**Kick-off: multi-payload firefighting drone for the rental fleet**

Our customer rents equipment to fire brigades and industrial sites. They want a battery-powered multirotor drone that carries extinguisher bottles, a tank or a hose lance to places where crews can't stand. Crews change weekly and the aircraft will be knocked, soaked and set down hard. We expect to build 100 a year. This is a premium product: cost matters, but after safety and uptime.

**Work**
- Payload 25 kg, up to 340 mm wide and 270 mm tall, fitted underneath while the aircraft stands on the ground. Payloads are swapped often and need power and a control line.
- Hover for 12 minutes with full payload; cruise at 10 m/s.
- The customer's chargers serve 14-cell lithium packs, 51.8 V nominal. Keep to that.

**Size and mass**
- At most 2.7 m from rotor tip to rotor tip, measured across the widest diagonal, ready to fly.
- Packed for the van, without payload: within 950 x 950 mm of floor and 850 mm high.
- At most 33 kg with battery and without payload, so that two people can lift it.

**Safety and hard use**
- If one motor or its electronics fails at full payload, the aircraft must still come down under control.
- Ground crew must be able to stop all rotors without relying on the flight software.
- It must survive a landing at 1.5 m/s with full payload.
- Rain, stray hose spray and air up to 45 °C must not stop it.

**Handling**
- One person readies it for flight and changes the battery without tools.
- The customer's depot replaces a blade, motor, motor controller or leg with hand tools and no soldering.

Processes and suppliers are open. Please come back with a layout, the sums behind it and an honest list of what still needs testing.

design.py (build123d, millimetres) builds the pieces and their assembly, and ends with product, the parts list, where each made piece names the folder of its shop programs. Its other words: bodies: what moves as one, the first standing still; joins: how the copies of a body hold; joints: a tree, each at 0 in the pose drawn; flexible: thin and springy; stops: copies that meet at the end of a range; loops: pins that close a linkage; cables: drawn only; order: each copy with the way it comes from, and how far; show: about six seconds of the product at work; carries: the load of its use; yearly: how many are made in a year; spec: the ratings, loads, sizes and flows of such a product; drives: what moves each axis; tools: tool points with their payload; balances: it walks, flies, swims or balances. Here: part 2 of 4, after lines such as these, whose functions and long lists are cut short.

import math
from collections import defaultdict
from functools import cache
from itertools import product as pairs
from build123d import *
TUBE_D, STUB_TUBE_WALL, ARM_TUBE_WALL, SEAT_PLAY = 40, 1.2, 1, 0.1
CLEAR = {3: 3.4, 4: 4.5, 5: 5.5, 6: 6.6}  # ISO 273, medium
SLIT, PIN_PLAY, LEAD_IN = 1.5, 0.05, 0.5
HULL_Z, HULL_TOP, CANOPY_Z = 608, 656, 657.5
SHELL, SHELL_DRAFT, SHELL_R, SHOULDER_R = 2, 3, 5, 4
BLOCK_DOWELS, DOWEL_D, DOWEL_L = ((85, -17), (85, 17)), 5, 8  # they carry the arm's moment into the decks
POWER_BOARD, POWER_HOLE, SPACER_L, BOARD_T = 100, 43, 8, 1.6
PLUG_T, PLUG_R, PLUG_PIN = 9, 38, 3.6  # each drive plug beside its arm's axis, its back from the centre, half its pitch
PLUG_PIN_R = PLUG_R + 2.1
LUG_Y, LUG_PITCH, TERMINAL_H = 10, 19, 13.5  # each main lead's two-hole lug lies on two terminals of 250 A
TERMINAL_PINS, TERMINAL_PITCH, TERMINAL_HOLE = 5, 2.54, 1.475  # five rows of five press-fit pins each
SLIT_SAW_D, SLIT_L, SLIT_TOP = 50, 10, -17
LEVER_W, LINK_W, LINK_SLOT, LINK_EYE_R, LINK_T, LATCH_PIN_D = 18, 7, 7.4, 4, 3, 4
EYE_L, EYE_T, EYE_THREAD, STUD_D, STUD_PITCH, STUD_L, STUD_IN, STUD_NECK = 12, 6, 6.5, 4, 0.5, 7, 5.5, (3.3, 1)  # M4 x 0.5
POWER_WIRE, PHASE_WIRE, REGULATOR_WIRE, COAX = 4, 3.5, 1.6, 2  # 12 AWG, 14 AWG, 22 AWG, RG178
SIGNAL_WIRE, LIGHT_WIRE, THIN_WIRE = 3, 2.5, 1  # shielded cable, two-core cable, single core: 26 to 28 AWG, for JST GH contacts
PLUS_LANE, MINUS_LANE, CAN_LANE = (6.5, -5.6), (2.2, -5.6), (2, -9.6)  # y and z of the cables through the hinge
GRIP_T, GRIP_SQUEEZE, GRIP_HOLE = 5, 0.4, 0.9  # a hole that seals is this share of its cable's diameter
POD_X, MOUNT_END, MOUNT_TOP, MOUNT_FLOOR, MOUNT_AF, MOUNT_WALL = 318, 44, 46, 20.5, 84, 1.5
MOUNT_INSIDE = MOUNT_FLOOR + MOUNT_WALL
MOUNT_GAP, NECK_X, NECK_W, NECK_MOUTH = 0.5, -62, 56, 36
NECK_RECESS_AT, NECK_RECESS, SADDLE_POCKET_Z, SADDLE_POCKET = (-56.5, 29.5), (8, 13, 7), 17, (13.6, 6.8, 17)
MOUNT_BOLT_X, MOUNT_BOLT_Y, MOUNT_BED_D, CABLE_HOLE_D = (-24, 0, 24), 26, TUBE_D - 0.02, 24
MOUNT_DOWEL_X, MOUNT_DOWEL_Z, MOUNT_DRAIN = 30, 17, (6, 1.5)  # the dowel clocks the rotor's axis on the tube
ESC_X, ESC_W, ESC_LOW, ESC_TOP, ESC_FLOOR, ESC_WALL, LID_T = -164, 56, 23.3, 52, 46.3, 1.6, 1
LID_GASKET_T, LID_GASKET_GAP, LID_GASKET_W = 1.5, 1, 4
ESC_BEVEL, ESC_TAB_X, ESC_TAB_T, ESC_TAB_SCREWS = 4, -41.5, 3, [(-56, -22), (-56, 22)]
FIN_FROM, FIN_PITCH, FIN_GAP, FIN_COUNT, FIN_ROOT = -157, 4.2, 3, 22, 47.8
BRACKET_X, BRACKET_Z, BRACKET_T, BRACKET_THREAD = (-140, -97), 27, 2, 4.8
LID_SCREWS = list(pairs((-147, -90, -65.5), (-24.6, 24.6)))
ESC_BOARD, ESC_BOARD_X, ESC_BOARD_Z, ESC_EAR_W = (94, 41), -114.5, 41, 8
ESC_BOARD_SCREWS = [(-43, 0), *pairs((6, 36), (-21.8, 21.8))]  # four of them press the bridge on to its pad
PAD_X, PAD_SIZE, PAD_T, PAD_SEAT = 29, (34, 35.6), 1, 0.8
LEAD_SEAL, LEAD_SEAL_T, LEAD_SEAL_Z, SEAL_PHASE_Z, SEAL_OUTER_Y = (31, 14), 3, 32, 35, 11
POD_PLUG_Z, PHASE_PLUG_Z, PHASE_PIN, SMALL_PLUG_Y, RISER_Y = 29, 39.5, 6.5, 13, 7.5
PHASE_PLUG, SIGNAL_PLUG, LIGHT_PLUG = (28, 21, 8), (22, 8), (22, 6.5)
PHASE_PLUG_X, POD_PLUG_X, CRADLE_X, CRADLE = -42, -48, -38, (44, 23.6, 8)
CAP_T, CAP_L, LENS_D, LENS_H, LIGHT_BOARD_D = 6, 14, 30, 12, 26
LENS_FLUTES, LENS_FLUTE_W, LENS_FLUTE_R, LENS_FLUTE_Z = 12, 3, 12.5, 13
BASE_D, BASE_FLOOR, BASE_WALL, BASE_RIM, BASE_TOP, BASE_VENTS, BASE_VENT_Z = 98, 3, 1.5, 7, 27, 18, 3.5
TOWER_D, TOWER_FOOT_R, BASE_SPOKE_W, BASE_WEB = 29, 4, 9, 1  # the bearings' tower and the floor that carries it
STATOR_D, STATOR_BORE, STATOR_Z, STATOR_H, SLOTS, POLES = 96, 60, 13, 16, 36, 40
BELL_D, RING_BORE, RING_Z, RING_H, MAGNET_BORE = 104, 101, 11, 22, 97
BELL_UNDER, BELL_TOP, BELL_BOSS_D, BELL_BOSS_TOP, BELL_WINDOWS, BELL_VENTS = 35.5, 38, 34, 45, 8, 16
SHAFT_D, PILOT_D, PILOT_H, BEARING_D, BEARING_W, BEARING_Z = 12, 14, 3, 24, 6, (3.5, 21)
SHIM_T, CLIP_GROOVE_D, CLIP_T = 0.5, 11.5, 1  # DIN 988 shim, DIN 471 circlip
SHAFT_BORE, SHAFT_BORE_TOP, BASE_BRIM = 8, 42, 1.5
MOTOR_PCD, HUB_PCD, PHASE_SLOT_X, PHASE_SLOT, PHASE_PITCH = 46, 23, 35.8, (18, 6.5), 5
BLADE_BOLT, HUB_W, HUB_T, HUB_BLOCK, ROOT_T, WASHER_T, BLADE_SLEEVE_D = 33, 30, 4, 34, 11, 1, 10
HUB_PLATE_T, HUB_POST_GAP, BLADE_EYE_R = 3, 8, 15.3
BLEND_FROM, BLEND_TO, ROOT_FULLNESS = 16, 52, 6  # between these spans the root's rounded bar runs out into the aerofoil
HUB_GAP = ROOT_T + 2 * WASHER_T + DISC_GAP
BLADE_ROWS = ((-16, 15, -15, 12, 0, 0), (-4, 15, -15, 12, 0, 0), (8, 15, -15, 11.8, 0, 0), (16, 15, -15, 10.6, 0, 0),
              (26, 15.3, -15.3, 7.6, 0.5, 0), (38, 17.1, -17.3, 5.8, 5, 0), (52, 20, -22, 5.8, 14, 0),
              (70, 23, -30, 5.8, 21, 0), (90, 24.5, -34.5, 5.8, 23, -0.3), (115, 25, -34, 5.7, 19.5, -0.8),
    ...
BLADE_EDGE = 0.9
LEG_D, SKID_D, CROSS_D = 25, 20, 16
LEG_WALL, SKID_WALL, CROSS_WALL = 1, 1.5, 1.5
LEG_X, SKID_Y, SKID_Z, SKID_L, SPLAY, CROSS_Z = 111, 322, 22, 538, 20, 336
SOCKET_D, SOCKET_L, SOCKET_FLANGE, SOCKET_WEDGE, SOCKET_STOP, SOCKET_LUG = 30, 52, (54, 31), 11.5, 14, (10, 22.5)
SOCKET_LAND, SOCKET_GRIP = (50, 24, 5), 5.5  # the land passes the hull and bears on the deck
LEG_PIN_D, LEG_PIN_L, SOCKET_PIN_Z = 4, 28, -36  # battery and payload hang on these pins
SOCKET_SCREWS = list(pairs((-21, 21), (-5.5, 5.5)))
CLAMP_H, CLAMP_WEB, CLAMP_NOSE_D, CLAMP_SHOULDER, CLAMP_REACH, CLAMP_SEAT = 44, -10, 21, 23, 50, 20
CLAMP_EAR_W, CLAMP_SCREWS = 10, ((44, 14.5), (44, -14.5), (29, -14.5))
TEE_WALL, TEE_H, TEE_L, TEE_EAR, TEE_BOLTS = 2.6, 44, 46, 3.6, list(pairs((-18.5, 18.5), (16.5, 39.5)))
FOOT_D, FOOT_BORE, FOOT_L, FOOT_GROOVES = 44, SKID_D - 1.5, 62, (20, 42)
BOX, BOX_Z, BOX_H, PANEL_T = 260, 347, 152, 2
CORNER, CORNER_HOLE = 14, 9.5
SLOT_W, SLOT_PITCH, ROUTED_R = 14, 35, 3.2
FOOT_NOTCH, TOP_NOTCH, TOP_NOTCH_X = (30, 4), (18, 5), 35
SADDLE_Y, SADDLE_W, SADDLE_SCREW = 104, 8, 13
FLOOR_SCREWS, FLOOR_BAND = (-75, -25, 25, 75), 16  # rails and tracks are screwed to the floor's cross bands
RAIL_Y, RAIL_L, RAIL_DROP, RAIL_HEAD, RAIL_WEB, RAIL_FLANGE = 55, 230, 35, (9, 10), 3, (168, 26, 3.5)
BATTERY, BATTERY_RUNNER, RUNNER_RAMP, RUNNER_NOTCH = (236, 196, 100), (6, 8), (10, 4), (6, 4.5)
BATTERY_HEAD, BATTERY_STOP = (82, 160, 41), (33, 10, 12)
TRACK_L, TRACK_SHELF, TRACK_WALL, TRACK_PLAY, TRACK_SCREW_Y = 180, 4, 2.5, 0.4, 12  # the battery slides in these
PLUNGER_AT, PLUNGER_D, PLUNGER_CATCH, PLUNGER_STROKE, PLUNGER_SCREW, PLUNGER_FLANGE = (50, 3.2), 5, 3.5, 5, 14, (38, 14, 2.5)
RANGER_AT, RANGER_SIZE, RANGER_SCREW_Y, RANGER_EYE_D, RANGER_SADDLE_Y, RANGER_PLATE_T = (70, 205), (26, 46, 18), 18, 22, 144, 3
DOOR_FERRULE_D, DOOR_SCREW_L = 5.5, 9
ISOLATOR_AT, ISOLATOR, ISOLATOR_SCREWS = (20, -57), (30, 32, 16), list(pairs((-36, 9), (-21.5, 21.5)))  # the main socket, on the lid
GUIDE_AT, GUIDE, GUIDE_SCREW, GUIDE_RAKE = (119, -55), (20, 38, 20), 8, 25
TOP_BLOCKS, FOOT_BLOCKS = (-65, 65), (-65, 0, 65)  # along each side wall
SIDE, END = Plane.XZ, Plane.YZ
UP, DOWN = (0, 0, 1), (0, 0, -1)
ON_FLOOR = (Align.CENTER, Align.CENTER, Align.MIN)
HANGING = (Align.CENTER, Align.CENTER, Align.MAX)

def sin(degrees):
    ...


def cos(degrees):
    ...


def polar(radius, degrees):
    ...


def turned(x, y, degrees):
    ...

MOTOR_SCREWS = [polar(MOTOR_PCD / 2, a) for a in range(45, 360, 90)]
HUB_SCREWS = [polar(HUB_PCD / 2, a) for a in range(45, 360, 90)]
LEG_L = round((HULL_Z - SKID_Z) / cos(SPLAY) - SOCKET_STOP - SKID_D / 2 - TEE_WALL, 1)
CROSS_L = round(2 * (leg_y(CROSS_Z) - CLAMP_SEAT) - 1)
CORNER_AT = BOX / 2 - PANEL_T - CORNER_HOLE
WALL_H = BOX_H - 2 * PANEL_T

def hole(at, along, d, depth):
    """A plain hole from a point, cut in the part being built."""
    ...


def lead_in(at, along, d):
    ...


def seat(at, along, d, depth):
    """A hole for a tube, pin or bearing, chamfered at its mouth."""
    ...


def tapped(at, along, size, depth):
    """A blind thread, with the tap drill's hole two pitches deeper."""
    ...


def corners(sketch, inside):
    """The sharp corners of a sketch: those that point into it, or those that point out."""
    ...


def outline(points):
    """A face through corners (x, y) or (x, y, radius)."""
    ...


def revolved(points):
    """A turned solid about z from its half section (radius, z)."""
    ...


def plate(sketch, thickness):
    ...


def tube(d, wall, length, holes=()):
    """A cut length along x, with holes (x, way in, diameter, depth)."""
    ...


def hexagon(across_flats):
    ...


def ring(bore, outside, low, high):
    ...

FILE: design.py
@cache
def make_link_eye():
    """Screws on to the link, and is pinned in the lever."""
    with BuildPart() as part:
        with BuildSketch(SIDE) as side:
            Rectangle(EYE_L, EYE_T, align=(Align.MAX, Align.CENTER))
            Circle(LINK_EYE_R)
            fillet(corners(side.sketch_local, True), 3.2)
            Circle(LATCH_PIN_D / 2, mode=Mode.SUBTRACT)
        extrude(amount=LINK_W / 2, both=True)
        hole((-EYE_L, 0, 0), (1, 0, 0), STUD_D, EYE_THREAD)
        hole((-EYE_L, 0, 0), (1, 0, 0), STUD_D - STUD_PITCH, EYE_THREAD + 2 * STUD_PITCH)
    return part.part


@cache
def make_cable_grip():
    """Shuts the arm tube and holds its six cables; their slack for the fold lies in the stub"""
    with BuildSketch() as sketch:
        Circle(TUBE_D / 2 - ARM_TUBE_WALL + GRIP_SQUEEZE)
        for (y, z), d in ((PLUS_LANE, POWER_WIRE), (CAN_LANE, SIGNAL_WIRE)):
            with Locations((0, z)):
                SlotCenterToCenter(2 * y, d - GRIP_SQUEEZE, mode=Mode.SUBTRACT)
        with Locations((0, (PLUS_LANE[1] + CAN_LANE[1]) / 2)):
            Rectangle(2 * CAN_LANE[0], POWER_WIRE, mode=Mode.SUBTRACT)
        with Locations((0, CAN_LANE[1])):  # split, to go round cables that have their plugs on
            Rectangle(0.6, TUBE_D, align=(Align.CENTER, Align.MAX), mode=Mode.SUBTRACT)
    return plate(sketch.sketch, GRIP_T)


# ================================================================ pod
def pedestal_plan(inset):
    flat, neck = MOUNT_AF / 2 - inset, NECK_W / 2 - inset
    corner = flat * math.tan(math.radians(22.5))
    return [(flat, corner), (corner, flat), (-corner, flat), (neck - flat - corner, neck)]


@cache
def make_motor_mount():
    """Two of these, back to back, clamp the tube; each carries a motor on a hollow pedestal."""
    outside, inside = pedestal_plan(0), pedestal_plan(MOUNT_WALL)
    outside = [(*p, 3) for p in outside[:3]] + [(*outside[3], 6.2), (NECK_X, NECK_W / 2)]
    inside = [(*p, 5.2) for p in inside[:3]] + [inside[3], (NECK_X + 11, NECK_W / 2 - MOUNT_WALL, 4.2), (NECK_X + 11, NECK_MOUTH / 2),
                                                (NECK_X, NECK_MOUTH / 2)]
    whole = lambda half: outline(half + [(x, -y, *r) for x, y, *r in reversed(half)])
    with BuildPart() as part:
        with BuildSketch(Plane.XY.offset(MOUNT_GAP)) as saddle:
            RectangleRounded(2 * MOUNT_END, TUBE_D + 4, 1)
            with Locations(*[(x, 0) for x in MOUNT_BOLT_X]):
                SlotOverall(2 * MOUNT_BOLT_Y + 9, 9, rotation=90)
            fillet(corners(saddle.sketch_local, True), 3.2)
        extrude(amount=MOUNT_INSIDE - MOUNT_GAP)
        extrude(Plane.XY.offset(MOUNT_FLOOR) * whole(outside), MOUNT_TOP - MOUNT_FLOOR, dir=UP)
        with BuildSketch(Plane.XY.offset(MOUNT_INSIDE)):
            add(whole(inside))
            with Locations(*MOTOR_SCREWS):
                Circle(4, mode=Mode.SUBTRACT)
        extrude(amount=MOUNT_TOP, mode=Mode.SUBTRACT)
        with Locations((MOUNT_DOWEL_X, 0, MOUNT_FLOOR)):
            Cylinder(DOWEL_D - 1, MOUNT_DOWEL_Z + DOWEL_L + 3 - MOUNT_FLOOR, align=ON_FLOOR)
        for d, depth in ((DOWEL_D, DOWEL_L), (DOWEL_D - 0.2, DOWEL_L + 1)):
            hole((MOUNT_DOWEL_X, 0, MOUNT_DOWEL_Z), UP, d, depth)
        with Locations((MOUNT_AF / 2, 0, MOUNT_TOP)):  # drains the lower pedestal
            Box(4 * MOUNT_WALL, *MOUNT_DRAIN, align=HANGING, mode=Mode.SUBTRACT)
        for side in (-1, 1):
            with BuildSketch(SIDE.offset(-side * NECK_W / 2)):
                with Locations(NECK_RECESS_AT):
                    RectangleRounded(*NECK_RECESS[:2], 3.2)
            extrude(amount=side * NECK_RECESS[2], mode=Mode.SUBTRACT)
            with BuildSketch(SIDE.offset(-side * SADDLE_POCKET[2])):
                with Locations((0, SADDLE_POCKET_Z)):
                    with GridLocations(MOUNT_BOLT_X[-1], 0, 4, 1):
                        RectangleRounded(*SADDLE_POCKET[:2], 3.2)
            extrude(amount=-side * MOUNT_BOLT_Y, mode=Mode.SUBTRACT)
        hole((-MOUNT_END, 0, 0), (1, 0, 0), MOUNT_BED_D, 2 * MOUNT_END)
        hole((0, 0, 0), UP, CABLE_HOLE_D, MOUNT_TOP)
        for x in MOUNT_BOLT_X:
            hole((x, MOUNT_BOLT_Y, 0), UP, CLEAR[4], MOUNT_INSIDE)
            tapped((x, -MOUNT_BOLT_Y, MOUNT_GAP), UP, 4, 10)
        for x, y in MOTOR_SCREWS:
            tapped((x, y, MOUNT_TOP), DOWN, 4, 10)
        for x, y in ESC_TAB_SCREWS:
            tapped((x, y, MOUNT_TOP), DOWN, 3, 7)
    return part.part


def controller_plan():
    return outline([(ESC_X, -ESC_W / 2, 5), (NECK_X, -ESC_W / 2), (NECK_X, ESC_W / 2), (ESC_X, ESC_W / 2, 5)])


def controller_room(wall):
    """The inside of the housing in plan, with the bosses of the lid's and the brackets' screws."""
    bosses = [(x + bracket) / 2 for (x, _), bracket in zip(LID_SCREWS[::2], BRACKET_X)] + [NECK_X - 1.5]
    with BuildSketch() as room:
        with Locations((ESC_X + wall, 0)):
            Rectangle(NECK_X - LEAD_SEAL_T - ESC_X - wall, ESC_W - 2 * wall, align=(Align.MIN, Align.CENTER))
        with Locations(*pairs(bosses, (-ESC_W / 2, ESC_W / 2))):
            RectangleRounded(14, 14.2, 1.5, mode=Mode.SUBTRACT)
        offset(amount=-3.2)
        offset(amount=3.2)
    return room.sketch


def under_board(end):
    """The room above the board as far as that x, less the bosses on which the board lies."""
    with BuildSketch() as room:
        add(controller_room(ESC_WALL))
        with Locations((end, 0)):
            Rectangle(ESC_W, 2 * ESC_W, align=(Align.MIN, Align.CENTER), mode=Mode.SUBTRACT)
        for x, y in ESC_BOARD_SCREWS:
            with Locations((ESC_BOARD_X + x, y + math.copysign(5, y)) if y else (ESC_BOARD_X + x - 5, 0)):
                SlotCenterToCenter(10, 7, rotation=90 if y else 0, mode=Mode.SUBTRACT)
        offset(amount=-3.2)
        offset(amount=3.2)
    return room.sketch


@cache
def make_controller_housing():
    """A shut case, finned on the outside; the bridge lies on a land under the fins, the lid faces the tube, and the tab roofs
    the pedestal's neck up to the motor."""
    with BuildPart() as part:
        extrude(Plane.XY.offset(ESC_LOW) * controller_plan(), ESC_TOP - ESC_LOW, dir=UP)
        with BuildSketch(Plane.XY.offset(MOUNT_TOP)):
            with Locations((NECK_X, 0)):
                Rectangle(ESC_TAB_X - NECK_X, ESC_W, align=(Align.MIN, Align.CENTER))
            Circle(BASE_D / 2 + 0.3, mode=Mode.SUBTRACT)
        extrude(amount=ESC_TAB_T)
        for plan, floor in ((controller_room(ESC_WALL), ESC_BOARD_Z), (under_board(NECK_X), ESC_BOARD_Z + PAD_SEAT),
                            (under_board(ESC_BOARD_X + PAD_X - PAD_SIZE[0] / 2), ESC_FLOOR)):
            extrude(Plane.XY.offset(ESC_LOW) * plan, floor - ESC_LOW, dir=UP, mode=Mode.SUBTRACT)
        split(bisect_by=Plane((ESC_X + ESC_BEVEL, 0, ESC_TOP), z_dir=(-1, 0, 1)), keep=Keep.BOTTOM)
        with BuildSketch(END.offset(NECK_X)):
            with Locations((0, LEAD_SEAL_Z)):
                RectangleRounded(*LEAD_SEAL, 3.2)
        extrude(amount=-LEAD_SEAL_T, mode=Mode.SUBTRACT)
        with Locations(*[(FIN_FROM + k * FIN_PITCH, 0, FIN_ROOT) for k in range(FIN_COUNT)]):
            Box(FIN_GAP, ESC_W + 2, 10, align=ON_FLOOR, mode=Mode.SUBTRACT)
        for x, y in ESC_TAB_SCREWS:
            hole((x, y, ESC_TOP), DOWN, CLEAR[3], ESC_TOP - MOUNT_TOP)
        for x, y in LID_SCREWS:
            tapped((x, y, ESC_LOW), UP, 3, 7)
        for x, y in ESC_BOARD_SCREWS:
            tapped((ESC_BOARD_X + x, y, ESC_BOARD_Z), UP, 3, 4.2)
        for x, side in pairs(BRACKET_X, (-1, 1)):
            tapped((x, side * ESC_W / 2, BRACKET_Z), (0, -side, 0), 3, BRACKET_THREAD)
    return part.part


def lid_plan():
    with BuildSketch() as sketch:
        add(controller_plan())
        with Locations(*LID_SCREWS):
            Circle(CLEAR[3] / 2, mode=Mode.SUBTRACT)
    return sketch.sketch


@cache
def make_controller_lid():
    return plate(lid_plan(), LID_T)


@cache
def make_lid_gasket():
    return plate(lid_plan() - controller_room(LID_GASKET_W), LID_GASKET_T)


SEAL_LEADS = [*[(k * SEAL_OUTER_Y, SEAL_PHASE_Z, PHASE_WIRE) for k in (-1, 0, 1)], *[(k * PLUG_PIN, POD_PLUG_Z, POWER_WIRE) for k in (-1, 1)],
              (SEAL_OUTER_Y, POD_PLUG_Z, SIGNAL_WIRE), (-SEAL_OUTER_Y, POD_PLUG_Z, LIGHT_WIRE)]


@cache
def make_lead_seal():
    """Shuts the window in the housing's end wall, and grips each lead."""
    with BuildSketch() as sketch:
        with Locations((0, LEAD_SEAL_Z)):
            RectangleRounded(LEAD_SEAL[0] + 2 * GRIP_SQUEEZE, LEAD_SEAL[1] + 2 * GRIP_SQUEEZE, 3.2 + GRIP_SQUEEZE)
        for y, z, d in SEAL_LEADS:
            with Locations((y, z)):
                Circle(GRIP_HOLE * d / 2, mode=Mode.SUBTRACT)
    return plate(sketch.sketch, LEAD_SEAL_T)


def plug_section(width, height):
    """A flat plug's section: two bevels key it."""
    with BuildSketch() as sketch:
        Rectangle(width, height)
        chamfer(sketch.vertices().group_by(Axis.X)[-1], 2.5)
    return sketch.sketch


@cache
def make_plug_cradle():
    """Keeps the pod's four plugs off the pedestal's floor, where a finger reaches them once the motor is lifted."""
    width, height, thickness = CRADLE
    with BuildSketch() as sketch:
        with Locations((0, MOUNT_INSIDE + height / 2)):
            RectangleRounded(width, height, 2)
        for z, (_, wide, high) in ((POD_PLUG_Z, DRIVE_PLUG), (PHASE_PLUG_Z, PHASE_PLUG)):
            with Locations((0, z)):
                add(plug_section(wide - 2 * GRIP_SQUEEZE, high - 2 * GRIP_SQUEEZE), mode=Mode.SUBTRACT)
        for side, (_, d) in ((1, SIGNAL_PLUG), (-1, LIGHT_PLUG)):
            with Locations((side * SMALL_PLUG_Y, POD_PLUG_Z)):
                Circle(d / 2 - GRIP_SQUEEZE, mode=Mode.SUBTRACT)
    return plate(sketch.sketch, thickness)


@cache
def make_controller_board():
    with BuildSketch() as sketch:
        RectangleRounded(*ESC_BOARD, 3)
        for x, y in ESC_BOARD_SCREWS[1:]:
            with Locations((x, y / 2)):
                SlotCenterToCenter(abs(y), ESC_EAR_W, rotation=90)
        fillet(corners(sketch.sketch_local, True), 1)
        with Locations(*ESC_BOARD_SCREWS):
            Circle(3.2 / 2, mode=Mode.SUBTRACT)
    return plate(sketch.sketch, BOARD_T)


@cache
def make_thermal_pad():
    with BuildSketch() as sketch:
        RectangleRounded(*PAD_SIZE, 3)
    return plate(sketch.sketch, PAD_T)


@cache
def make_side_bracket():
    """Ties the upper controller to the lower one; x along the arm, y up in flight."""
    span = BRACKET_X[1] - BRACKET_X[0]
    with BuildSketch() as sketch:
        Rectangle(span + 9, 2 * BRACKET_Z - 14)
        with Locations((-span / 2, 0), (span / 2, 0)):
            SlotOverall(2 * BRACKET_Z + 9, 9, rotation=90)
        fillet(corners(sketch.sketch_local, True), 3)
        RectangleRounded(32, 23, 4, mode=Mode.SUBTRACT)
        with GridLocations(span, 2 * BRACKET_Z, 2, 2):
            Circle(CLEAR[3] / 2, mode=Mode.SUBTRACT)
    return plate(sketch.sketch, BRACKET_T)


CAP_SPIGOT = TUBE_D / 2 - ARM_TUBE_WALL - 0.15
CAP_WAY, CAP_HOLLOW, CAP_LEDGE = 20, 35, 1  # the light board lies on the ledge, which leads its heat into the arm tube
CAP_FLOOR = 2 - BOARD_T - CAP_LEDGE
LIGHT_CAP = [(CAP_HOLLOW / 2, CAP_T - CAP_L), (CAP_SPIGOT - 0.6, CAP_T - CAP_L), (CAP_SPIGOT, CAP_T - CAP_L + 1), (CAP_SPIGOT, 0),
             (TUBE_D / 2 + 1, 0), (TUBE_D / 2 + 1, CAP_T - 3),
             (TUBE_D / 2 - 2, CAP_T), (LENS_D / 2 + 0.05, CAP_T), (LENS_D / 2 + 0.05, 2), (LIGHT_BOARD_D / 2 + 0.2, 2),
             (LIGHT_BOARD_D / 2 + 0.2, 2 - BOARD_T), (CAP_WAY / 2, 2 - BOARD_T), (CAP_WAY / 2, CAP_FLOOR), (CAP_HOLLOW / 2, CAP_FLOOR)]
LENS = [(0, LENS_H + 4), (LENS_D / 2 - 4, LENS_H + 4), (LENS_D / 2, LENS_H), (LENS_D / 2, 0), (LENS_D / 2 - 3, 0),
        (LENS_D / 2 - 3, LENS_H), (0, LENS_H)]


@cache
def make_light_cap():
    return revolved(LIGHT_CAP)


@cache
def make_lens():
    with BuildPart() as part:
        add(revolved(LENS))
        with BuildSketch(Plane.XY.offset(LENS_FLUTE_Z)):
            with PolarLocations(LENS_FLUTE_R + 3, LENS_FLUTES):
                SlotCenterToCenter(6, LENS_FLUTE_W)
        extrude(amount=4, mode=Mode.SUBTRACT)
    return part.part


@cache
def make_light_board():
    with BuildSketch() as sketch:
        Circle(LIGHT_BOARD_D / 2)
    return plate(sketch.sketch, BOARD_T)


# ================================================================ motor
STATOR_SEAT, STATOR_SHOULDER = STATOR_BORE / 2 - 0.02, STATOR_BORE / 2 + 1
BASE_BLANK = [(0, 0), (BASE_D / 2 - 0.5, 0), (BASE_D / 2, 0.5), (BASE_D / 2, BASE_RIM), (STATOR_SHOULDER, BASE_RIM),
              (STATOR_SHOULDER, STATOR_Z), (STATOR_SEAT, STATOR_Z), (STATOR_SEAT, BASE_TOP - 0.5), (STATOR_SEAT - 0.5, BASE_TOP),
              (0, BASE_TOP)]
BEARING_LAND_D, BEARING_SEAT_D = 21.5, BEARING_D - 0.01


@cache
def make_motor_base():
    """The propeller rocks the bearings' tower twice a turn, so its foot is rounded and stands on a spoke to each screw."""
    tower, sleeve = TOWER_D / 2, STATOR_BORE / 2 - BASE_WALL
    with BuildSketch(Plane((0, 0, BASE_WEB), x_dir=MOTOR_SCREWS[0], z_dir=UP)) as bays:
        Circle(sleeve)
        Circle(tower + TOWER_FOOT_R, mode=Mode.SUBTRACT)
        with PolarLocations(MOTOR_PCD / 2, len(MOTOR_SCREWS)):
            Rectangle(sleeve, BASE_SPOKE_W, mode=Mode.SUBTRACT)
        fillet(corners(bays.sketch_local, False), 3.2)
    with BuildPart() as part:
        add(revolved(BASE_BLANK))
        add([revolved([(tower, BASE_FLOOR, TOWER_FOOT_R), (sleeve, BASE_FLOOR), (sleeve, BASE_TOP), (tower, BASE_TOP)]),
             ring(2 * STATOR_SHOULDER, BASE_D - 2 * BASE_WALL, BASE_BRIM, BASE_RIM)], mode=Mode.SUBTRACT)
        extrude(bays.sketch, BASE_FLOOR - BASE_WEB, dir=UP, mode=Mode.SUBTRACT)
        hole((0, 0, 0), UP, BEARING_LAND_D, BASE_TOP)
        seat((0, 0, 0), UP, BEARING_SEAT_D, BEARING_Z[0] + BEARING_W)
        seat((0, 0, BASE_TOP), DOWN, BEARING_SEAT_D, BASE_TOP - BEARING_Z[1])
        with BuildSketch(Plane.XY.offset(BASE_VENT_Z)):
            with PolarLocations(BASE_D / 2 - 1, BASE_VENTS):
                Rectangle(6, 8)
        extrude(amount=BASE_RIM, mode=Mode.SUBTRACT)
        with BuildSketch():
            with Locations(*MOTOR_SCREWS):
                Circle(CLEAR[4] / 2)
            with Locations((PHASE_SLOT_X, 0)):
                SlotOverall(*PHASE_SLOT, rotation=90)
        extrude(amount=BASE_FLOOR, mode=Mode.SUBTRACT)
    return part.part


RING_TOP, BELL_SPIGOT = RING_Z + RING_H, RING_BORE / 2 - 0.02
BELL_LIP_Z, BELL_NOSE_D = RING_TOP - 3, 15.6  # the nose bears on the inner ring only
BELL_BLANK = [(0, BASE_TOP), (BELL_NOSE_D / 2, BASE_TOP), (BELL_NOSE_D / 2, BELL_LIP_Z), (BELL_SPIGOT - 0.4, BELL_LIP_Z),
              (BELL_SPIGOT, BELL_LIP_Z + 0.4), (BELL_SPIGOT, RING_TOP),
              (BELL_D / 2, RING_TOP), (BELL_D / 2, BELL_TOP - 2), (BELL_D / 2 - 2, BELL_TOP), (BELL_BOSS_D / 2, BELL_TOP),
              (BELL_BOSS_D / 2, BELL_BOSS_TOP - 0.5),
              (BELL_BOSS_D / 2 - 0.5, BELL_BOSS_TOP), (0, BELL_BOSS_TOP)]

@cache
def make_motor_bell():
    """The cap of the rotor: eight spokes, whose windows also let a driver reach the base's screws."""
    with BuildSketch() as window:
        Circle(42)
        Circle(BELL_BOSS_D / 2 + 1.5, mode=Mode.SUBTRACT)
        with PolarLocations(30, BELL_WINDOWS, 180 / BELL_WINDOWS):
            Rectangle(40, 6, mode=Mode.SUBTRACT)
        fillet(corners(window.sketch_local, False), 3.2)
    with BuildPart() as part:
        add(revolved(BELL_BLANK))
        add(ring(BELL_NOSE_D, MAGNET_BORE + 0.6, BELL_LIP_Z, BELL_UNDER), mode=Mode.SUBTRACT)
        extrude(window.sketch, BELL_TOP, dir=UP, mode=Mode.SUBTRACT)
        with BuildSketch(Plane.XY.offset(RING_TOP + 1.5)):
            with PolarLocations(BELL_D / 2, BELL_VENTS, 180 / BELL_VENTS):
                SlotOverall(14, 8)
        extrude(amount=BELL_TOP, mode=Mode.SUBTRACT)
        hole((0, 0, BASE_TOP), UP, SHAFT_D, BELL_BOSS_TOP)
        for x, y in HUB_SCREWS:
            hole((x, y, BELL_UNDER), UP, 4, BELL_BOSS_TOP)
    return part.part


FLUX_RING = [(RING_BORE / 2, RING_Z), (BELL_D / 2 - 0.4, RING_Z), (BELL_D / 2, RING_Z + 0.4), (BELL_D / 2, RING_TOP),
             (RING_BORE / 2, RING_TOP)]
SHAFT_GROOVE_Z = BEARING_Z[0] - SHIM_T
SHAFT_END, SHAFT_PRESS_D = 0.3, SHAFT_D + 0.03
MOTOR_SHAFT = [(0, BELL_BOSS_TOP + PILOT_H), (PILOT_D / 2 - 0.5, BELL_BOSS_TOP + PILOT_H),
               (PILOT_D / 2 - 0.02, BELL_BOSS_TOP + PILOT_H - 0.5), (PILOT_D / 2 - 0.02, BELL_BOSS_TOP),
               (SHAFT_PRESS_D / 2, BELL_BOSS_TOP), (SHAFT_PRESS_D / 2, BASE_TOP + 2), (SHAFT_D / 2, BASE_TOP + 1),
               (SHAFT_D / 2, SHAFT_END + 0.5), (SHAFT_D / 2 - 0.5, SHAFT_END), (0, SHAFT_END)]


@cache
def make_flux_ring():
    return revolved(FLUX_RING)


@cache
def make_motor_shaft():
    """Its head is the propeller hub's pilot."""
    with BuildPart() as part:
        add(revolved(MOTOR_SHAFT))
        add(ring(CLIP_GROOVE_D, PILOT_D, SHAFT_GROOVE_Z - CLIP_T - 0.1, SHAFT_GROOVE_Z), mode=Mode.SUBTRACT)
        hole((0, 0, 0), UP, SHAFT_BORE, SHAFT_BORE_TOP)
    return part.part


COIL_FROM, COIL_TO, TOOTH_W, COIL_W, COIL_END = 35, 45.5, 3, 5.6, 3.5


@cache
def make_stator_core():
    with BuildSketch() as sketch:
        Circle(COIL_FROM - 2)
        tooth = [(COIL_FROM - 3, TOOTH_W / 2), (COIL_TO + 0.5, TOOTH_W / 2), (STATOR_D / 2 - 0.1, 3.1)]
        with PolarLocations(0, SLOTS):
            add(outline(tooth + [(x, -y) for x, y in reversed(tooth)]))
        Circle(STATOR_BORE / 2, mode=Mode.SUBTRACT)
    with BuildPart() as part:
        extrude(Plane.XY.offset(STATOR_Z) * sketch.sketch, STATOR_H, dir=UP)
    return part.part


@cache
def make_stator_winding():
    """A coil on each tooth, and the ring of their connections below."""
    with BuildPart() as part:
        with BuildSketch(*[Plane(polar(COIL_FROM, a), x_dir=polar(1, a + 90), z_dir=polar(1, a)) for a in range(0, 360, 360 // SLOTS)]):
            with Locations((0, STATOR_Z + STATOR_H / 2)):
                SlotOverall(STATOR_H + 2 * COIL_END, COIL_W, rotation=90)
                Rectangle(TOOTH_W, STATOR_H, mode=Mode.SUBTRACT)
        extrude(amount=COIL_TO - COIL_FROM)
        add(ring(2 * COIL_FROM + 3, 2 * COIL_FROM + 13, STATOR_Z - COIL_END - 0.5, STATOR_Z - COIL_END + 1))
    return part.part


@cache
def make_magnet_ring():
    with BuildSketch() as sketch:
        Circle(RING_BORE / 2 - 0.03)
        Circle(MAGNET_BORE / 2, mode=Mode.SUBTRACT)
        with PolarLocations(MAGNET_BORE / 2, POLES):
            Rectangle(3, 1.2, mode=Mode.SUBTRACT)
    with BuildPart() as part:
        extrude(Plane.XY.offset(STATOR_Z) * sketch.sketch, BELL_LIP_Z - STATOR_Z, dir=UP)
    return part.part


# ================================================================ propeller
def hub_plan():
    with BuildSketch() as sketch:
        SlotCenterToCenter(2 * BLADE_BOLT, HUB_W)
        with Locations(*HUB_SCREWS):
            Circle(CLEAR[4] / 2, mode=Mode.SUBTRACT)
        with Locations((-BLADE_BOLT, 0), (BLADE_BOLT, 0)):
            Circle(CLEAR[5] / 2, mode=Mode.SUBTRACT)
    return sketch.sketch


@cache
def make_hub():
    """The outer corners of its four posts end the blades' swing."""
    with BuildPart() as part:
        extrude(hub_plan(), HUB_T + HUB_GAP, dir=UP)
        with Locations(*[(side * (HUB_BLOCK / 2 + 20), 0, HUB_T) for side in (-1, 1)]):
            Box(40, 40, HUB_GAP, align=ON_FLOOR, mode=Mode.SUBTRACT)
        with Locations((0, 0, HUB_T)):
            with PolarLocations(0, 2, angular_range=180):
                Box(HUB_BLOCK, HUB_POST_GAP, HUB_GAP, align=ON_FLOOR, mode=Mode.SUBTRACT)
        seat((0, 0, 0), UP, PILOT_D, HUB_T + HUB_GAP)
    return part.part


@cache
def make_hub_plate():
    with BuildSketch() as sketch:
        add(hub_plan())
        Circle(4, mode=Mode.SUBTRACT)
    return plate(sketch.sketch, HUB_PLATE_T)


def blade_point(row, along, off):
    """A point of a blade's section: along the chord from the leading edge (0 to 1), and off it."""
    span, lead, trail, _, angle, rise = row
    y, z = turned(lead + (trail - lead) * along, off, angle)
    return Vector(span, y, z + rise)


def aerofoil(row):
    """A four-digit section with a little camber and a blunt trailing edge. Toward the root it fills out to a rounded bar."""
    thick, points = row[3], []
    root = min(max((BLEND_TO - row[0]) / (BLEND_TO - BLEND_FROM), 0), 1)
    for k in range(-10, 11):
        x, side = (1 - cos(18 * k)) / 2, math.copysign(1, k)
        shape = 5 * (0.2969 * math.sqrt(x) - 0.126 * x - 0.3516 * x ** 2 + 0.2843 * x ** 3 - 0.1036 * x ** 4)
        foil = (shape * (thick - 0.3 * BLADE_EDGE) + x * BLADE_EDGE / 2) * (side + 0.35 * (1 - x) * min(row[4] / 6, 1))
        bar = side * max(thick * (1 - abs(2 * x - 1) ** ROOT_FULLNESS) ** (1 / ROOT_FULLNESS), x * BLADE_EDGE) / 2
        points.append(blade_point(row, x, root * bar + (1 - root) * foil))
    return Wire([Edge.make_spline(points, parameters=list(range(len(points)))), Edge.make_line(points[-1], points[0])])


@cache
def make_blade_ccw():
    """Turns anticlockwise seen from above. One surface runs from eye to tip, with no step. Pressed from carbon fibre, with layers along
    the span for the pull, 4.7 kN at 4,200 rpm, and at 45 degrees against flutter."""
    drafted = BLADE_EYE_R - ROOT_T * sin(1)
    with BuildPart() as part:
        add(Solid.make_loft([aerofoil(row) for row in BLADE_ROWS]))
        revolve(END * outline([(BLADE_EYE_R, 0), (drafted, ROOT_T), (HUB_W, ROOT_T), (HUB_W, -ROOT_T), (drafted, -ROOT_T)]), Axis.Z, 180,
                mode=Mode.SUBTRACT)
        with Locations((0, 0, -ROOT_T), (0, 0, ROOT_T)):  # the flats for the washers
            Box(2 * HUB_W, 2 * HUB_W, ROOT_T, mode=Mode.SUBTRACT)
        hole((0, 0, -ROOT_T), UP, BLADE_SLEEVE_D + 0.2, 2 * ROOT_T)
    return part.part


@cache
def make_blade_cw():
    with BuildPart() as part:
        add(mirror(make_blade_ccw(), Plane.XZ, mode=Mode.PRIVATE))
    return part.part


BLADE_SLEEVE = [(2.55, 0), (BLADE_SLEEVE_D / 2 - 0.3, 0), (BLADE_SLEEVE_D / 2, 0.3), (BLADE_SLEEVE_D / 2, HUB_GAP - 0.3),
                (BLADE_SLEEVE_D / 2 - 0.3, HUB_GAP), (2.55, HUB_GAP)]


@cache
def make_blade_sleeve():
    return revolved(BLADE_SLEEVE)


# ================================================================ undercarriage
SOCKET_SCREW = (SOCKET_D / 2 + 3.5, 6 - SOCKET_L)  # y and z of the pinch screw


@cache
def make_leg_socket():
    """z runs up the leg to the hull's underside, y points inboard; the wedge on top takes up the splay. It is screwed on from below."""
    hull = Plane((0, 0, 0), x_dir=(1, 0, 0), z_dir=(0, -sin(SPLAY), cos(SPLAY)))
    (length, width), (lug, reach) = SOCKET_FLANGE, SOCKET_LUG
    half = [(length / 2, -width / 2, 4), (length / 2, width / 2, 4), (lug / 2 + 1, reach)]
    with BuildPart() as part:
        extrude(Plane.XY.offset(-SOCKET_WEDGE) * outline(half + [(-x, *rest) for x, *rest in reversed(half)]), 2 * SOCKET_WEDGE, dir=UP)
        split(bisect_by=hull, keep=Keep.BOTTOM)
        with BuildSketch(hull):
            RectangleRounded(*SOCKET_LAND)
        extrude(amount=SHELL)
        with BuildSketch(Plane.XY.offset(-SOCKET_WEDGE)) as sleeve:
            Circle(SOCKET_D / 2 - 0.5)
            add(outline([(-lug / 2, 0), (-lug / 2, reach, 1), (lug / 2, reach, 1), (lug / 2, 0)]))
            fillet(corners(sleeve.sketch_local, True), 5.2)
        extrude(amount=SOCKET_WEDGE - SOCKET_L)
        seat((0, 0, -SOCKET_L), UP, LEG_D + SEAT_PLAY, SOCKET_L - SOCKET_STOP)
        hole((0, 0, -SOCKET_L), UP, LEG_D - 5, 2 * SOCKET_L)
        with BuildSketch(END):
            with Locations((LEG_D / 2 - 3 + SLIT_SAW_D / 2, -SOCKET_L)):
                SlotCenterToCenter(2 * SLIT_L, SLIT_SAW_D, rotation=90)
        extrude(amount=SLIT / 2, both=True, mode=Mode.SUBTRACT)
        hole((SOCKET_D, 0, SOCKET_PIN_Z), (-1, 0, 0), LEG_PIN_D, 2 * SOCKET_D)
        hole((0, *SOCKET_SCREW), (-1, 0, 0), CLEAR[3], 10)
        hole((-lug / 2, *SOCKET_SCREW), (-1, 0, 0), 6, 10)
        hole((0, *SOCKET_SCREW), (1, 0, 0), 3, 10)
        for x, y in SOCKET_SCREWS:
            hole(hull.from_local_coords((x, y, SHELL)), -hull.z_dir, CLEAR[4], SHELL + SOCKET_GRIP)
            hole(hull.from_local_coords((x, y, -SOCKET_GRIP)), -hull.z_dir, 7.5, SOCKET_WEDGE)
    return part.part


@cache
def make_leg_clamp():
    """z runs up the leg; the nose, which takes the cross tube, points inboard along x and lies level."""
    nose = Plane((0, 0, 0), x_dir=(0, 1, 0), z_dir=(cos(SPLAY), 0, sin(SPLAY)))
    flat = Plane((0, 0, 0), x_dir=nose.z_dir, z_dir=(0, -1, 0))
    with BuildSketch() as ribbed:
        Circle(CLAMP_NOSE_D / 2)
        Rectangle(CLAMP_EAR_W, 40)
        fillet(corners(ribbed.sketch_local, True), 3.2)
    land, ear = CLAMP_NOSE_D / 2 + 0.3, CLAMP_SCREWS[0][1] + 4
    with BuildPart() as part:
        with BuildSketch(Plane.XY.offset(CLAMP_WEB)) as web:
            Circle(SOCKET_D / 2)
            Rectangle(40, CLAMP_NOSE_D + 1, align=(Align.MIN, Align.CENTER))
            fillet(corners(web.sketch_local, True), 5.2)
        extrude(amount=CLAMP_H / 2 - CLAMP_WEB)
        split(bisect_by=nose.offset(CLAMP_SHOULDER), keep=Keep.BOTTOM)
        Cylinder(SOCKET_D / 2, CLAMP_H)
        ears = outline([(CLAMP_SHOULDER, -ear), (CLAMP_REACH, -ear, 4), (CLAMP_REACH, ear, 4), (CLAMP_REACH - 11, ear, 4),
                        (CLAMP_REACH - 11, land, 3.2),
                        (CLAMP_SHOULDER + 0.6, land, 3.2), (CLAMP_SHOULDER, land + 4.2)])
        add(extrude(nose.offset(CLAMP_SHOULDER) * ribbed.sketch, CLAMP_REACH - CLAMP_SHOULDER, dir=nose.z_dir, mode=Mode.PRIVATE)
            & extrude(flat * ears, 20, both=True, mode=Mode.PRIVATE))
        seat((0, 0, CLAMP_H / 2), DOWN, LEG_D + SEAT_PLAY, CLAMP_H)
        seat(nose.z_dir * CLAMP_REACH, -nose.z_dir, CROSS_D + SEAT_PLAY, CLAMP_REACH - CLAMP_SEAT)
        Box(60, SLIT, 80, align=(Align.MIN, Align.CENTER, Align.CENTER), mode=Mode.SUBTRACT)
        hole((0, SOCKET_D, 0), (0, -1, 0), LEG_PIN_D, 2 * SOCKET_D)
        for along, off in CLAMP_SCREWS:
            at = flat.from_local_coords((along, off, 0))
            hole(at, (0, 1, 0), CLEAR[3], 10)
            hole(at + Vector(0, CLAMP_EAR_W / 2, 0), (0, 1, 0), 6, 10)
            hole(at, (0, -1, 0), 3, 10)
    return part.part


LEG_PIN_HOLES = [(-SOCKET_PIN_Z - SOCKET_STOP, UP, LEG_PIN_D, LEG_D),
                 ((HULL_Z - CROSS_Z) / cos(SPLAY) - SOCKET_STOP, UP, LEG_PIN_D, LEG_D)]


@cache
def make_leg():
    return tube(LEG_D, LEG_WALL, LEG_L, LEG_PIN_HOLES)


@cache
def make_skid():
    return tube(SKID_D, SKID_WALL, SKID_L)


@cache
def make_cross_tube():
    return tube(CROSS_D, CROSS_WALL, CROSS_L)


TEE_STEP = SKID_D / 2 + TEE_WALL  # the leg stands on this


def tee_slit():
    """From the skid's axis up past the leg's socket, widening for the mould."""
    section = outline([(0, -SLIT / 2), (2 * TEE_H, -1.1 * SLIT), (2 * TEE_H, 1.1 * SLIT), (0, SLIT / 2)])
    with BuildPart() as part:
        extrude(END * section, TEE_L, both=True)
    return part.part


def tee_socket(low, high):
    """The room for a leg, with its diameters at the step and at the mouth."""
    with BuildPart() as part:
        revolve(outline([(0, 0), (LEG_D / 2 - 3.2, 0), (LEG_D / 2 - 3, TEE_STEP), (low / 2, TEE_STEP), (high / 2, TEE_H - 0.5),
                         (high / 2, 2 * TEE_H), (0, 2 * TEE_H)]), Axis.Y)
    return part.part


def tee_body():
    leg = LEG_D / 2 + TEE_WALL
    with BuildPart() as part:
        Cylinder(TEE_STEP, TEE_L + 2, rotation=(0, 90, 0))
        revolve(outline([(0, 0), (TEE_STEP - 0.5, 0), (leg, TEE_STEP - 1), (leg, TEE_H + 1), (0, TEE_H + 1)]), Axis.Y)
        with BuildSketch():
            for x, y in TEE_BOLTS[2:]:
                with Locations((0, y)):
                    SlotCenterToCenter(2 * x, 8)
            Rectangle(2 * TEE_BOLTS[2][0] + 8, TEE_BOLTS[2][1], align=(Align.CENTER, Align.MIN))
        extrude(amount=TEE_EAR, both=True, taper=1.5)
        extrude(outline([(-TEE_L / 2, -20), (TEE_L / 2, -20), (TEE_L / 2, TEE_H), (-TEE_L / 2, TEE_H)]), 20, both=True,
                taper=1.5, mode=Mode.INTERSECT)
        for x, y in TEE_BOLTS:
            hole((x, y, -10), UP, CLEAR[3], 20)
    return part.part


@cache
def make_skid_tee():
    """Wraps the skid, which runs along x, and is split up the leg, which runs along y."""
    with BuildPart() as part:
        add(tee_body())
        seat((TEE_L / 2, 0, 0), (-1, 0, 0), SKID_D + SEAT_PLAY, TEE_L)
        lead_in((0, TEE_H, 0), (0, -1, 0), LEG_D + SEAT_PLAY)
        add([tee_socket(LEG_D + SEAT_PLAY, LEG_D + SEAT_PLAY), tee_slit()], mode=Mode.SUBTRACT)
    return part.part


@cache
def make_foot():
    """A sleeve of dense foam rubber with two grooves, pushed over the end of a skid; it damps the touchdown."""
    r, bore = FOOT_D / 2, FOOT_BORE / 2
    grooves = [p for z in FOOT_GROOVES for p in ((r, z - 2.2, 0.8), (r - 3, z - 1.5, 0.8), (r - 3, z + 1.5, 0.8), (r, z + 2.2, 0.8))]
    return revolved([(bore, 0), (r, 0.6, 2), *grooves, (r, FOOT_L - 0.6, 4), (bore, FOOT_L)])


# ================================================================ battery box
def slot(a, b, width=SLOT_W):
    """A slot between two centres."""
    with BuildSketch() as sketch:
        SlotCenterPoint(((a[0] + b[0]) / 2, (a[1] + b[1]) / 2), b, width)
    return sketch.sketch


def bar_slot(a, b, width):
    """A slot with square ends."""
    with BuildSketch() as sketch:
        with Locations(((a[0] + b[0]) / 2, (a[1] + b[1]) / 2)):
            RectangleRounded(math.dist(a, b) + width, width, ROUTED_R, rotation=math.degrees(math.atan2(b[1] - a[1], b[0] - a[0])))
    return sketch.sketch


QUARTERS = list(pairs((-1, 1), (-1, 1)))


def wall_holes(level, along=(-CORNER_AT, CORNER_AT)):
    """The screws at a wall's foot (-1) or head (1)."""
    return [(x, level * (WALL_H / 2 - CORNER_HOLE)) for x in along]


def wall_blank(width, corner):
    with BuildSketch() as sketch:
        RectangleRounded(width, WALL_H, 1)
        with GridLocations(2 * corner, WALL_H - 2 * CORNER_HOLE, 2, 2):
            Circle(CLEAR[3] / 2, mode=Mode.SUBTRACT)
    return sketch.sketch


@cache
def make_end_wall():
    """Its chevrons point to the middle."""
    with BuildSketch() as sketch:
        add(wall_blank(BOX, CORNER_AT))
        for (u, v), k in pairs(QUARTERS, range(3)):
            add(slot((u * (16 + k * SLOT_PITCH), v * 17), (u * (39 + k * SLOT_PITCH), v * 51)), mode=Mode.SUBTRACT)
        for v in (-1, 1):
            add(outline([(-18, v * 59, 3.2), (18, v * 59, 3.2), (0, v * 31, 3.2)]), mode=Mode.SUBTRACT)
        with Locations((0, -WALL_H / 2)):
            RectangleRounded(FOOT_NOTCH[0], 2 * FOOT_NOTCH[1], ROUTED_R, mode=Mode.SUBTRACT)
    return plate(sketch.sketch, PANEL_T)


@cache
def make_box_door():
    """The rear wall, which comes off by hand with its four captive screws"""
    with BuildPart() as part:
        add(make_end_wall())
        for u, v in QUARTERS:
            hole((u * CORNER_AT, v * (WALL_H / 2 - CORNER_HOLE), 0), UP, DOOR_FERRULE_D, PANEL_T)
    return part.part


@cache
def make_side_wall():
    """Its chevrons point to the ends."""
    with BuildSketch() as sketch:
        add(wall_blank(BOX - 2 * PANEL_T, CORNER_AT))
        with Locations(*wall_holes(1, TOP_BLOCKS), *wall_holes(-1, FOOT_BLOCKS)):
            Circle(CLEAR[3] / 2, mode=Mode.SUBTRACT)
        with Locations((-TOP_NOTCH_X, WALL_H / 2), (TOP_NOTCH_X, WALL_H / 2)):
            RectangleRounded(TOP_NOTCH[0], 2 * TOP_NOTCH[1], ROUTED_R, mode=Mode.SUBTRACT)
        for (u, v), k in pairs(QUARTERS, range(3)):
            add(slot((u * (42 + k * 33), v * 14), (u * (11 + k * 33), v * 51), 13), mode=Mode.SUBTRACT)
        for u, v in QUARTERS:
            add(outline([(u * 93, v * 56, 3.2), (u * 121, v * 56, 3.2), (u * 121, v * 22, 3.2)]), mode=Mode.SUBTRACT)
    return plate(sketch.sketch, PANEL_T)


def cover_blank():
    with BuildSketch() as sketch:
        RectangleRounded(BOX, BOX, 1)
        with GridLocations(2 * CORNER_AT, 2 * CORNER_AT, 2, 2):
            Circle(CLEAR[3] / 2, mode=Mode.SUBTRACT)
    return sketch.sketch


ISOLATOR_HOLES = [(ISOLATOR_AT[0] + x, ISOLATOR_AT[1] + y) for x, y in ISOLATOR_SCREWS]
GUIDE_HOLES = [(GUIDE_AT[0], GUIDE_AT[1] + y) for y in (-GUIDE_SCREW, GUIDE_SCREW)]
TOP_HOLES, FOOT_HOLES = (list(pairs(along, (-CORNER_AT, CORNER_AT))) for along in (TOP_BLOCKS, FOOT_BLOCKS))


@cache
def make_box_lid():
    with BuildSketch() as sketch:
        add(cover_blank())
        for u, v in QUARTERS:
            add(bar_slot((u * 108, v * 26), (u * 26, v * 108), 12), mode=Mode.SUBTRACT)
            for (x, y), reach in (((80, 80), 26), ((95, 65), 15), ((65, 95), 15)):  # square toward the middle, round toward the corner
                inner, middle, outer = ((u * (x + k * reach), v * (y + k * reach)) for k in (0, 0.5, 1))
                add([bar_slot(inner, middle, 12), slot(middle, outer, 12)], mode=Mode.SUBTRACT)
            add(slot((u * 52, v * 16), (u * 22, v * 16), 12), mode=Mode.SUBTRACT)
        with Locations(ISOLATOR_AT):  # the main socket reaches through
            RectangleRounded(ISOLATOR[0] + 0.4, ISOLATOR[1] + 0.4, ROUTED_R, mode=Mode.SUBTRACT)
        with Locations(*ISOLATOR_HOLES, *GUIDE_HOLES, *TOP_HOLES):
            Circle(CLEAR[3] / 2, mode=Mode.SUBTRACT)
    return plate(sketch.sketch, PANEL_T)


SADDLE_HOLES = {(u, v): [(u * LEG_X + x, v * SADDLE_Y) for x in (-SADDLE_SCREW, SADDLE_SCREW)] for u, v in QUARTERS}
TRACK_HOLES = [(x, v * (BATTERY[1] / 2 + TRACK_SCREW_Y)) for x, v in pairs(FLOOR_SCREWS, (-1, 1))]
RAIL_HOLES = [(x, v * RAIL_Y) for x, v in pairs(FLOOR_SCREWS, (-1, 1))]
PLUNGER_X, PLUNGER_Y = -PLUNGER_AT[0], -BATTERY[1] / 2 - PLUNGER_AT[1]
PLUNGER_HOLES = [(PLUNGER_X + x, PLUNGER_Y) for x in (-PLUNGER_SCREW, PLUNGER_SCREW)]


@cache
def make_box_floor():
    """A grid: its edges carry the battery's tracks from saddle to saddle, and its cross bands keep the rails upright"""
    along, across = (-BOX / 2, *FLOOR_SCREWS, BOX / 2), (-BATTERY[1] / 2, -RAIL_Y, RAIL_Y, BATTERY[1] / 2)
    with BuildSketch() as sketch:
        add(cover_blank())
        for (x0, x1), (y0, y1) in pairs(zip(along, along[1:]), zip(across, across[1:])):
            with Locations(((x0 + x1) / 2, (y0 + y1) / 2)):
                RectangleRounded(x1 - x0 - FLOOR_BAND, y1 - y0 - FLOOR_BAND, 8, mode=Mode.SUBTRACT)
        with Locations(*sum(SADDLE_HOLES.values(), []), *TRACK_HOLES, *PLUNGER_HOLES, *FOOT_HOLES):
            Circle(CLEAR[3] / 2, mode=Mode.SUBTRACT)
        with Locations(*RAIL_HOLES):
            Circle(CLEAR[4] / 2, mode=Mode.SUBTRACT)
        with Locations((PLUNGER_X, PLUNGER_Y)):
            Circle(CLEAR[PLUNGER_D] / 2, mode=Mode.SUBTRACT)
    return plate(sketch.sketch, PANEL_T)


CORNER_HOLES = [((0, CORNER_HOLE, CORNER_HOLE), (1, 0, 0)), ((CORNER_HOLE, 0, CORNER_HOLE), (0, 1, 0)), ((CORNER_HOLE, CORNER_HOLE, 0), UP)]
CORNER_THREAD = 5


@cache
def make_corner_block():
    with BuildPart() as part:
        Box(CORNER, CORNER, CORNER, align=Align.MIN)
        for at, way in CORNER_HOLES:
            tapped(at, way, 3, CORNER_THREAD)
    return part.part


@cache
def make_door_block():
    """A corner block in stainless steel, whose thread along x takes one of the door's screws"""
    with BuildPart() as part:
        Box(CORNER, CORNER, CORNER, align=Align.MIN)
        hole(*CORNER_HOLES[0], 4, CORNER)
        for at, way in CORNER_HOLES[1:]:
            tapped(at, way, 3, CORNER_THREAD)
    return part.part


SADDLE_TOP, SADDLE_SCREW_Y = BOX_Z - CROSS_Z, -CROSS_D / 2 - 6


@cache
def make_saddle():
    """Pinches a cross tube, which runs along z; the box's floor or the sensor's bracket lies on its top, at +y."""
    r, half = CROSS_D / 2 + 2.5, SADDLE_SCREW + 4
    with BuildPart() as part:
        with BuildSketch() as sketch:
            Circle(r)
            add(outline([(-half, 3, 2), (half, 3, 2), (half, SADDLE_TOP), (-half, SADDLE_TOP)]))
            add(outline([(-5, 0), (-5, SADDLE_SCREW_Y - 4, 1), (5, SADDLE_SCREW_Y - 4, 1), (5, 0)]))
            fillet(corners(sketch.sketch_local, True), 2.1)
            Circle((CROSS_D + SEAT_PLAY) / 2, mode=Mode.SUBTRACT)
            Rectangle(2, 40, align=(Align.CENTER, Align.MAX), mode=Mode.SUBTRACT)
        extrude(amount=SADDLE_W / 2, both=True)
        lead_in((0, 0, SADDLE_W / 2), DOWN, CROSS_D + SEAT_PLAY)
        for x in (-SADDLE_SCREW, SADDLE_SCREW):
            hole((x, SADDLE_TOP, 0), (0, -1, 0), 3, SADDLE_TOP - 2)
        hole((0, SADDLE_SCREW_Y, 0), (1, 0, 0), CLEAR[3], 6)
        hole((0, SADDLE_SCREW_Y, 0), (-1, 0, 0), 3, 6)
    return part.part


GUIDE_SECTION = [(side * (GUIDE[1] / 2 - inset), z) for side in (-1, 1)
                 for inset, z in ((0, 0), (0, GUIDE[2]), (PANEL_T, GUIDE[2]), (PANEL_T, PANEL_T))[::-side]]


@cache
def make_lead_guide():
    """A short channel on the lid, between whose raked ears the main leads rise."""
    with BuildPart() as part:
        extrude(END * outline(GUIDE_SECTION), GUIDE[0] / 2, both=True)
        split(bisect_by=Plane((-GUIDE[0] / 2, 0, 0), z_dir=(cos(GUIDE_RAKE), 0, -sin(GUIDE_RAKE))))
        for y in (-GUIDE_SCREW, GUIDE_SCREW):
            hole((0, y, 0), UP, CLEAR[3], PANEL_T)
    return part.part


RAIL_UNDER = -RAIL_DROP - RAIL_FLANGE[2]
RAIL_HALF = [(RAIL_HEAD[0] / 2, 0), (RAIL_HEAD[0] / 2, -RAIL_HEAD[1]), (RAIL_WEB / 2, -RAIL_HEAD[1] - 3), (RAIL_WEB / 2, -RAIL_DROP),
             (RAIL_FLANGE[1] / 2, -RAIL_DROP), (RAIL_FLANGE[1] / 2, RAIL_UNDER)]
RAIL_SECTION = [(-y, z) for y, z in RAIL_HALF] + RAIL_HALF[::-1]
RAIL_PINS, RAIL_STOPS, RAIL_THREAD = list(pairs((-50, 50), (-8, 8))), [(76, -8), (76, 8)], 7.5
RAIL_END = [(RAIL_L / 2, 0), (RAIL_L / 2, -23.5), (RAIL_FLANGE[0] / 2 + 8, -28, 8), (RAIL_FLANGE[0] / 2, RAIL_UNDER)]


@cache
def make_payload_rail():
    """A fork at each end grips a cross tube and hands the load to it: 25 kg with 1 g sideways gives 60 MPa here and 40 in the floor.
    The shoe of bottle, tank or lance slides on to both rails from the front, under the cross tube, as far as the dowels, and is
    pinned"""
    with BuildSketch() as side:
        add(outline(RAIL_END + [(-x, *rest) for x, *rest in reversed(RAIL_END)]))
        for end in (-1, 1):
            add(slot((end * LEG_X, -SADDLE_TOP), (end * RAIL_L, -SADDLE_TOP), CROSS_D + SEAT_PLAY), mode=Mode.SUBTRACT)
    with BuildPart() as part:
        extrude(END * outline(RAIL_SECTION), RAIL_L / 2, both=True)
        extrude(SIDE * side.sketch, RAIL_FLANGE[1], both=True, mode=Mode.INTERSECT)
        for x in FLOOR_SCREWS:
            tapped((x, 0, 0), DOWN, 4, RAIL_THREAD)
        for spots, d in ((RAIL_PINS, 6), (RAIL_STOPS, DOWEL_D)):
            for x, y in spots:
                hole((x, y, RAIL_UNDER), UP, d, RAIL_FLANGE[2])
    return part.part


TRACK_GROOVE = (BATTERY_RUNNER[0] + TRACK_PLAY, TRACK_SHELF + BATTERY_RUNNER[1] + TRACK_PLAY)
TRACK_SECTION = [(-2, 0), (TRACK_SCREW_Y + 3.5, 0), (TRACK_SCREW_Y + 3.5, TRACK_SHELF), (TRACK_GROOVE[0] + TRACK_WALL, TRACK_SHELF),
                 (TRACK_GROOVE[0] + TRACK_WALL, TRACK_GROOVE[1] + TRACK_WALL), (TRACK_PLAY, TRACK_GROOVE[1] + TRACK_WALL),
                 (TRACK_PLAY, TRACK_GROOVE[1]), TRACK_GROOVE, (TRACK_GROOVE[0], TRACK_SHELF), (-2, TRACK_SHELF)]


TRACK_THREADS = [*((x, TRACK_SCREW_Y) for x in FLOOR_SCREWS), *((PLUNGER_AT[0] + x, PLUNGER_AT[1]) for x in (-PLUNGER_SCREW, PLUNGER_SCREW))]
PLUNGER_BORE = PLUNGER_D + 0.1


@cache
def make_battery_track():
    """Holds one of the battery's runners sideways and down; y = 0 is the battery's side. The left one guides the latch's pin."""
    with BuildPart() as part:
        extrude(END * outline(TRACK_SECTION), TRACK_L / 2, both=True)
        for x, y in TRACK_THREADS:
            hole((x, y, 0), UP, 3, TRACK_SHELF)
        hole((*PLUNGER_AT, 0), UP, PLUNGER_BORE, TRACK_SHELF)
    return part.part


@cache
def make_battery_stop():
    """Stands ahead of a track, on the screws of a front saddle; the nose of a runner lands on it, and no wall is loaded"""
    with BuildPart() as part:
        Box(*BATTERY_STOP, align=ON_FLOOR)
        for x in (-SADDLE_SCREW, SADDLE_SCREW):
            hole((x, 0, 0), UP, CLEAR[3], BATTERY_STOP[2])
    return part.part


RANGER_SADDLE_HOLES = [(LEG_X + x, RANGER_SADDLE_Y) for x in (-SADDLE_SCREW, SADDLE_SCREW)]
RANGER_HOLES = [(RANGER_AT[0], RANGER_AT[1] + y) for y in (-RANGER_SCREW_Y, RANGER_SCREW_Y)]


@cache
def make_sensor_bracket():
    """Reaches from its saddle past the leg's clamp, and holds the height sensor over open ground"""
    (x, y), half, heel = RANGER_AT, RANGER_SIZE[0] / 2 + 2, LEG_X + SADDLE_SCREW + 5
    inner, outer, tip = RANGER_SADDLE_Y - 8, RANGER_SADDLE_Y + 8, y + RANGER_SIZE[1] / 2
    with BuildSketch() as sketch:
        add(outline([(heel, inner, 4), (heel, outer, 4), (LEG_X - 12, outer, 8), (x + half, outer + 18, 12), (x + half, tip, 5),
                     (x - half, tip, 5), (x - half, outer + 22, 12), (x + half, inner, 8)]))
        with Locations(*RANGER_SADDLE_HOLES, *RANGER_HOLES):
            Circle(CLEAR[3] / 2, mode=Mode.SUBTRACT)
        with Locations(RANGER_AT):
            Circle(RANGER_EYE_D / 2, mode=Mode.SUBTRACT)
    return plate(sketch.sketch, RANGER_PLATE_T)


@cache
def make_power_board():
    with BuildSketch() as sketch:
        RectangleRounded(POWER_BOARD, POWER_BOARD, 4)
        with GridLocations(2 * POWER_HOLE, 2 * POWER_HOLE, 2, 2):
            Circle(3.2 / 2, mode=Mode.SUBTRACT)
        with Locations(*[turned(PLUG_PIN_R, t + pin, a) for a, t,
                         pin in pairs(range(0, 360, 90), (-PLUG_T, PLUG_T), (-PLUG_PIN, PLUG_PIN))]):
            Circle(2.7 / 2, mode=Mode.SUBTRACT)
        with Locations(Rot(0, 0, -45)):
            with GridLocations(LUG_PITCH, 2 * LUG_Y, 2, 2):
                with GridLocations(TERMINAL_PITCH, TERMINAL_PITCH, TERMINAL_PINS, TERMINAL_PINS):
                    Circle(TERMINAL_HOLE / 2, mode=Mode.SUBTRACT)
    return plate(sketch.sketch, BOARD_T)


# ================================================================ standard parts
CAP_HEADS, BUTTON_HEADS = {3: (5.5, 3, 2.5), 4: (7, 4, 3)}, {3: (5.7, 1.65, 2), 4: (7.6, 2.2, 2.5), 5: (9.5, 2.75, 3)}  # diameter, height, key

@cache
def make_cap_screw(size, length):
    d, h, key = CAP_HEADS[size]
    with BuildPart() as part:
        add(revolved([(0, -length), (size / 2, -length), (size / 2, 0), (d / 2, 0), (d / 2, h), (0, h)]))
        with BuildSketch(Plane.XY.offset(h)):
            hexagon(key)
        extrude(amount=-0.55 * h, mode=Mode.SUBTRACT)
    return part.part


@cache
def make_button_screw(size, length):
    d, h, key = BUTTON_HEADS[size]
    with BuildPart() as part:
        add(revolved([(0, -length), (size / 2, -length), (size / 2, 0), (d / 2, 0), (d / 2, 0.15 * h), (0.42 * d, 0.55 * h),
                      (0.22 * d, h), (0, h)]))
        with BuildSketch(Plane.XY.offset(h)):
            hexagon(key)
        extrude(amount=-0.6 * h, mode=Mode.SUBTRACT)
    return part.part


@cache
def make_nut(size, across_flats, height, collar=0):
    with BuildPart() as part:
        with BuildSketch():
            hexagon(across_flats)
        extrude(amount=height)
        if collar:
            Cylinder(0.46 * across_flats, height + collar, align=ON_FLOOR)
        hole((0, 0, 0), UP, size, height + collar)
    return part.part


@cache
def make_ring(bore, outside, low, high):
    return ring(bore, outside, low, high)


@cache
def make_clip(groove, outside, thickness, mouth):
    """An E-clip or a circlip, open toward +x."""
    with BuildPart() as part:
        with BuildSketch():
            Circle(outside / 2)
            Circle(groove / 2, mode=Mode.SUBTRACT)
            Rectangle(outside, mouth, align=(Align.MIN, Align.CENTER), mode=Mode.SUBTRACT)
        extrude(amount=thickness)
    return part.part


@cache
def make_dowel(length):
    r = DOWEL_D / 2
    return revolved([(0, 0), (r - 0.5, 0), (r, 0.5), (r, length - 0.5), (r - 0.5, length), (0, length)])
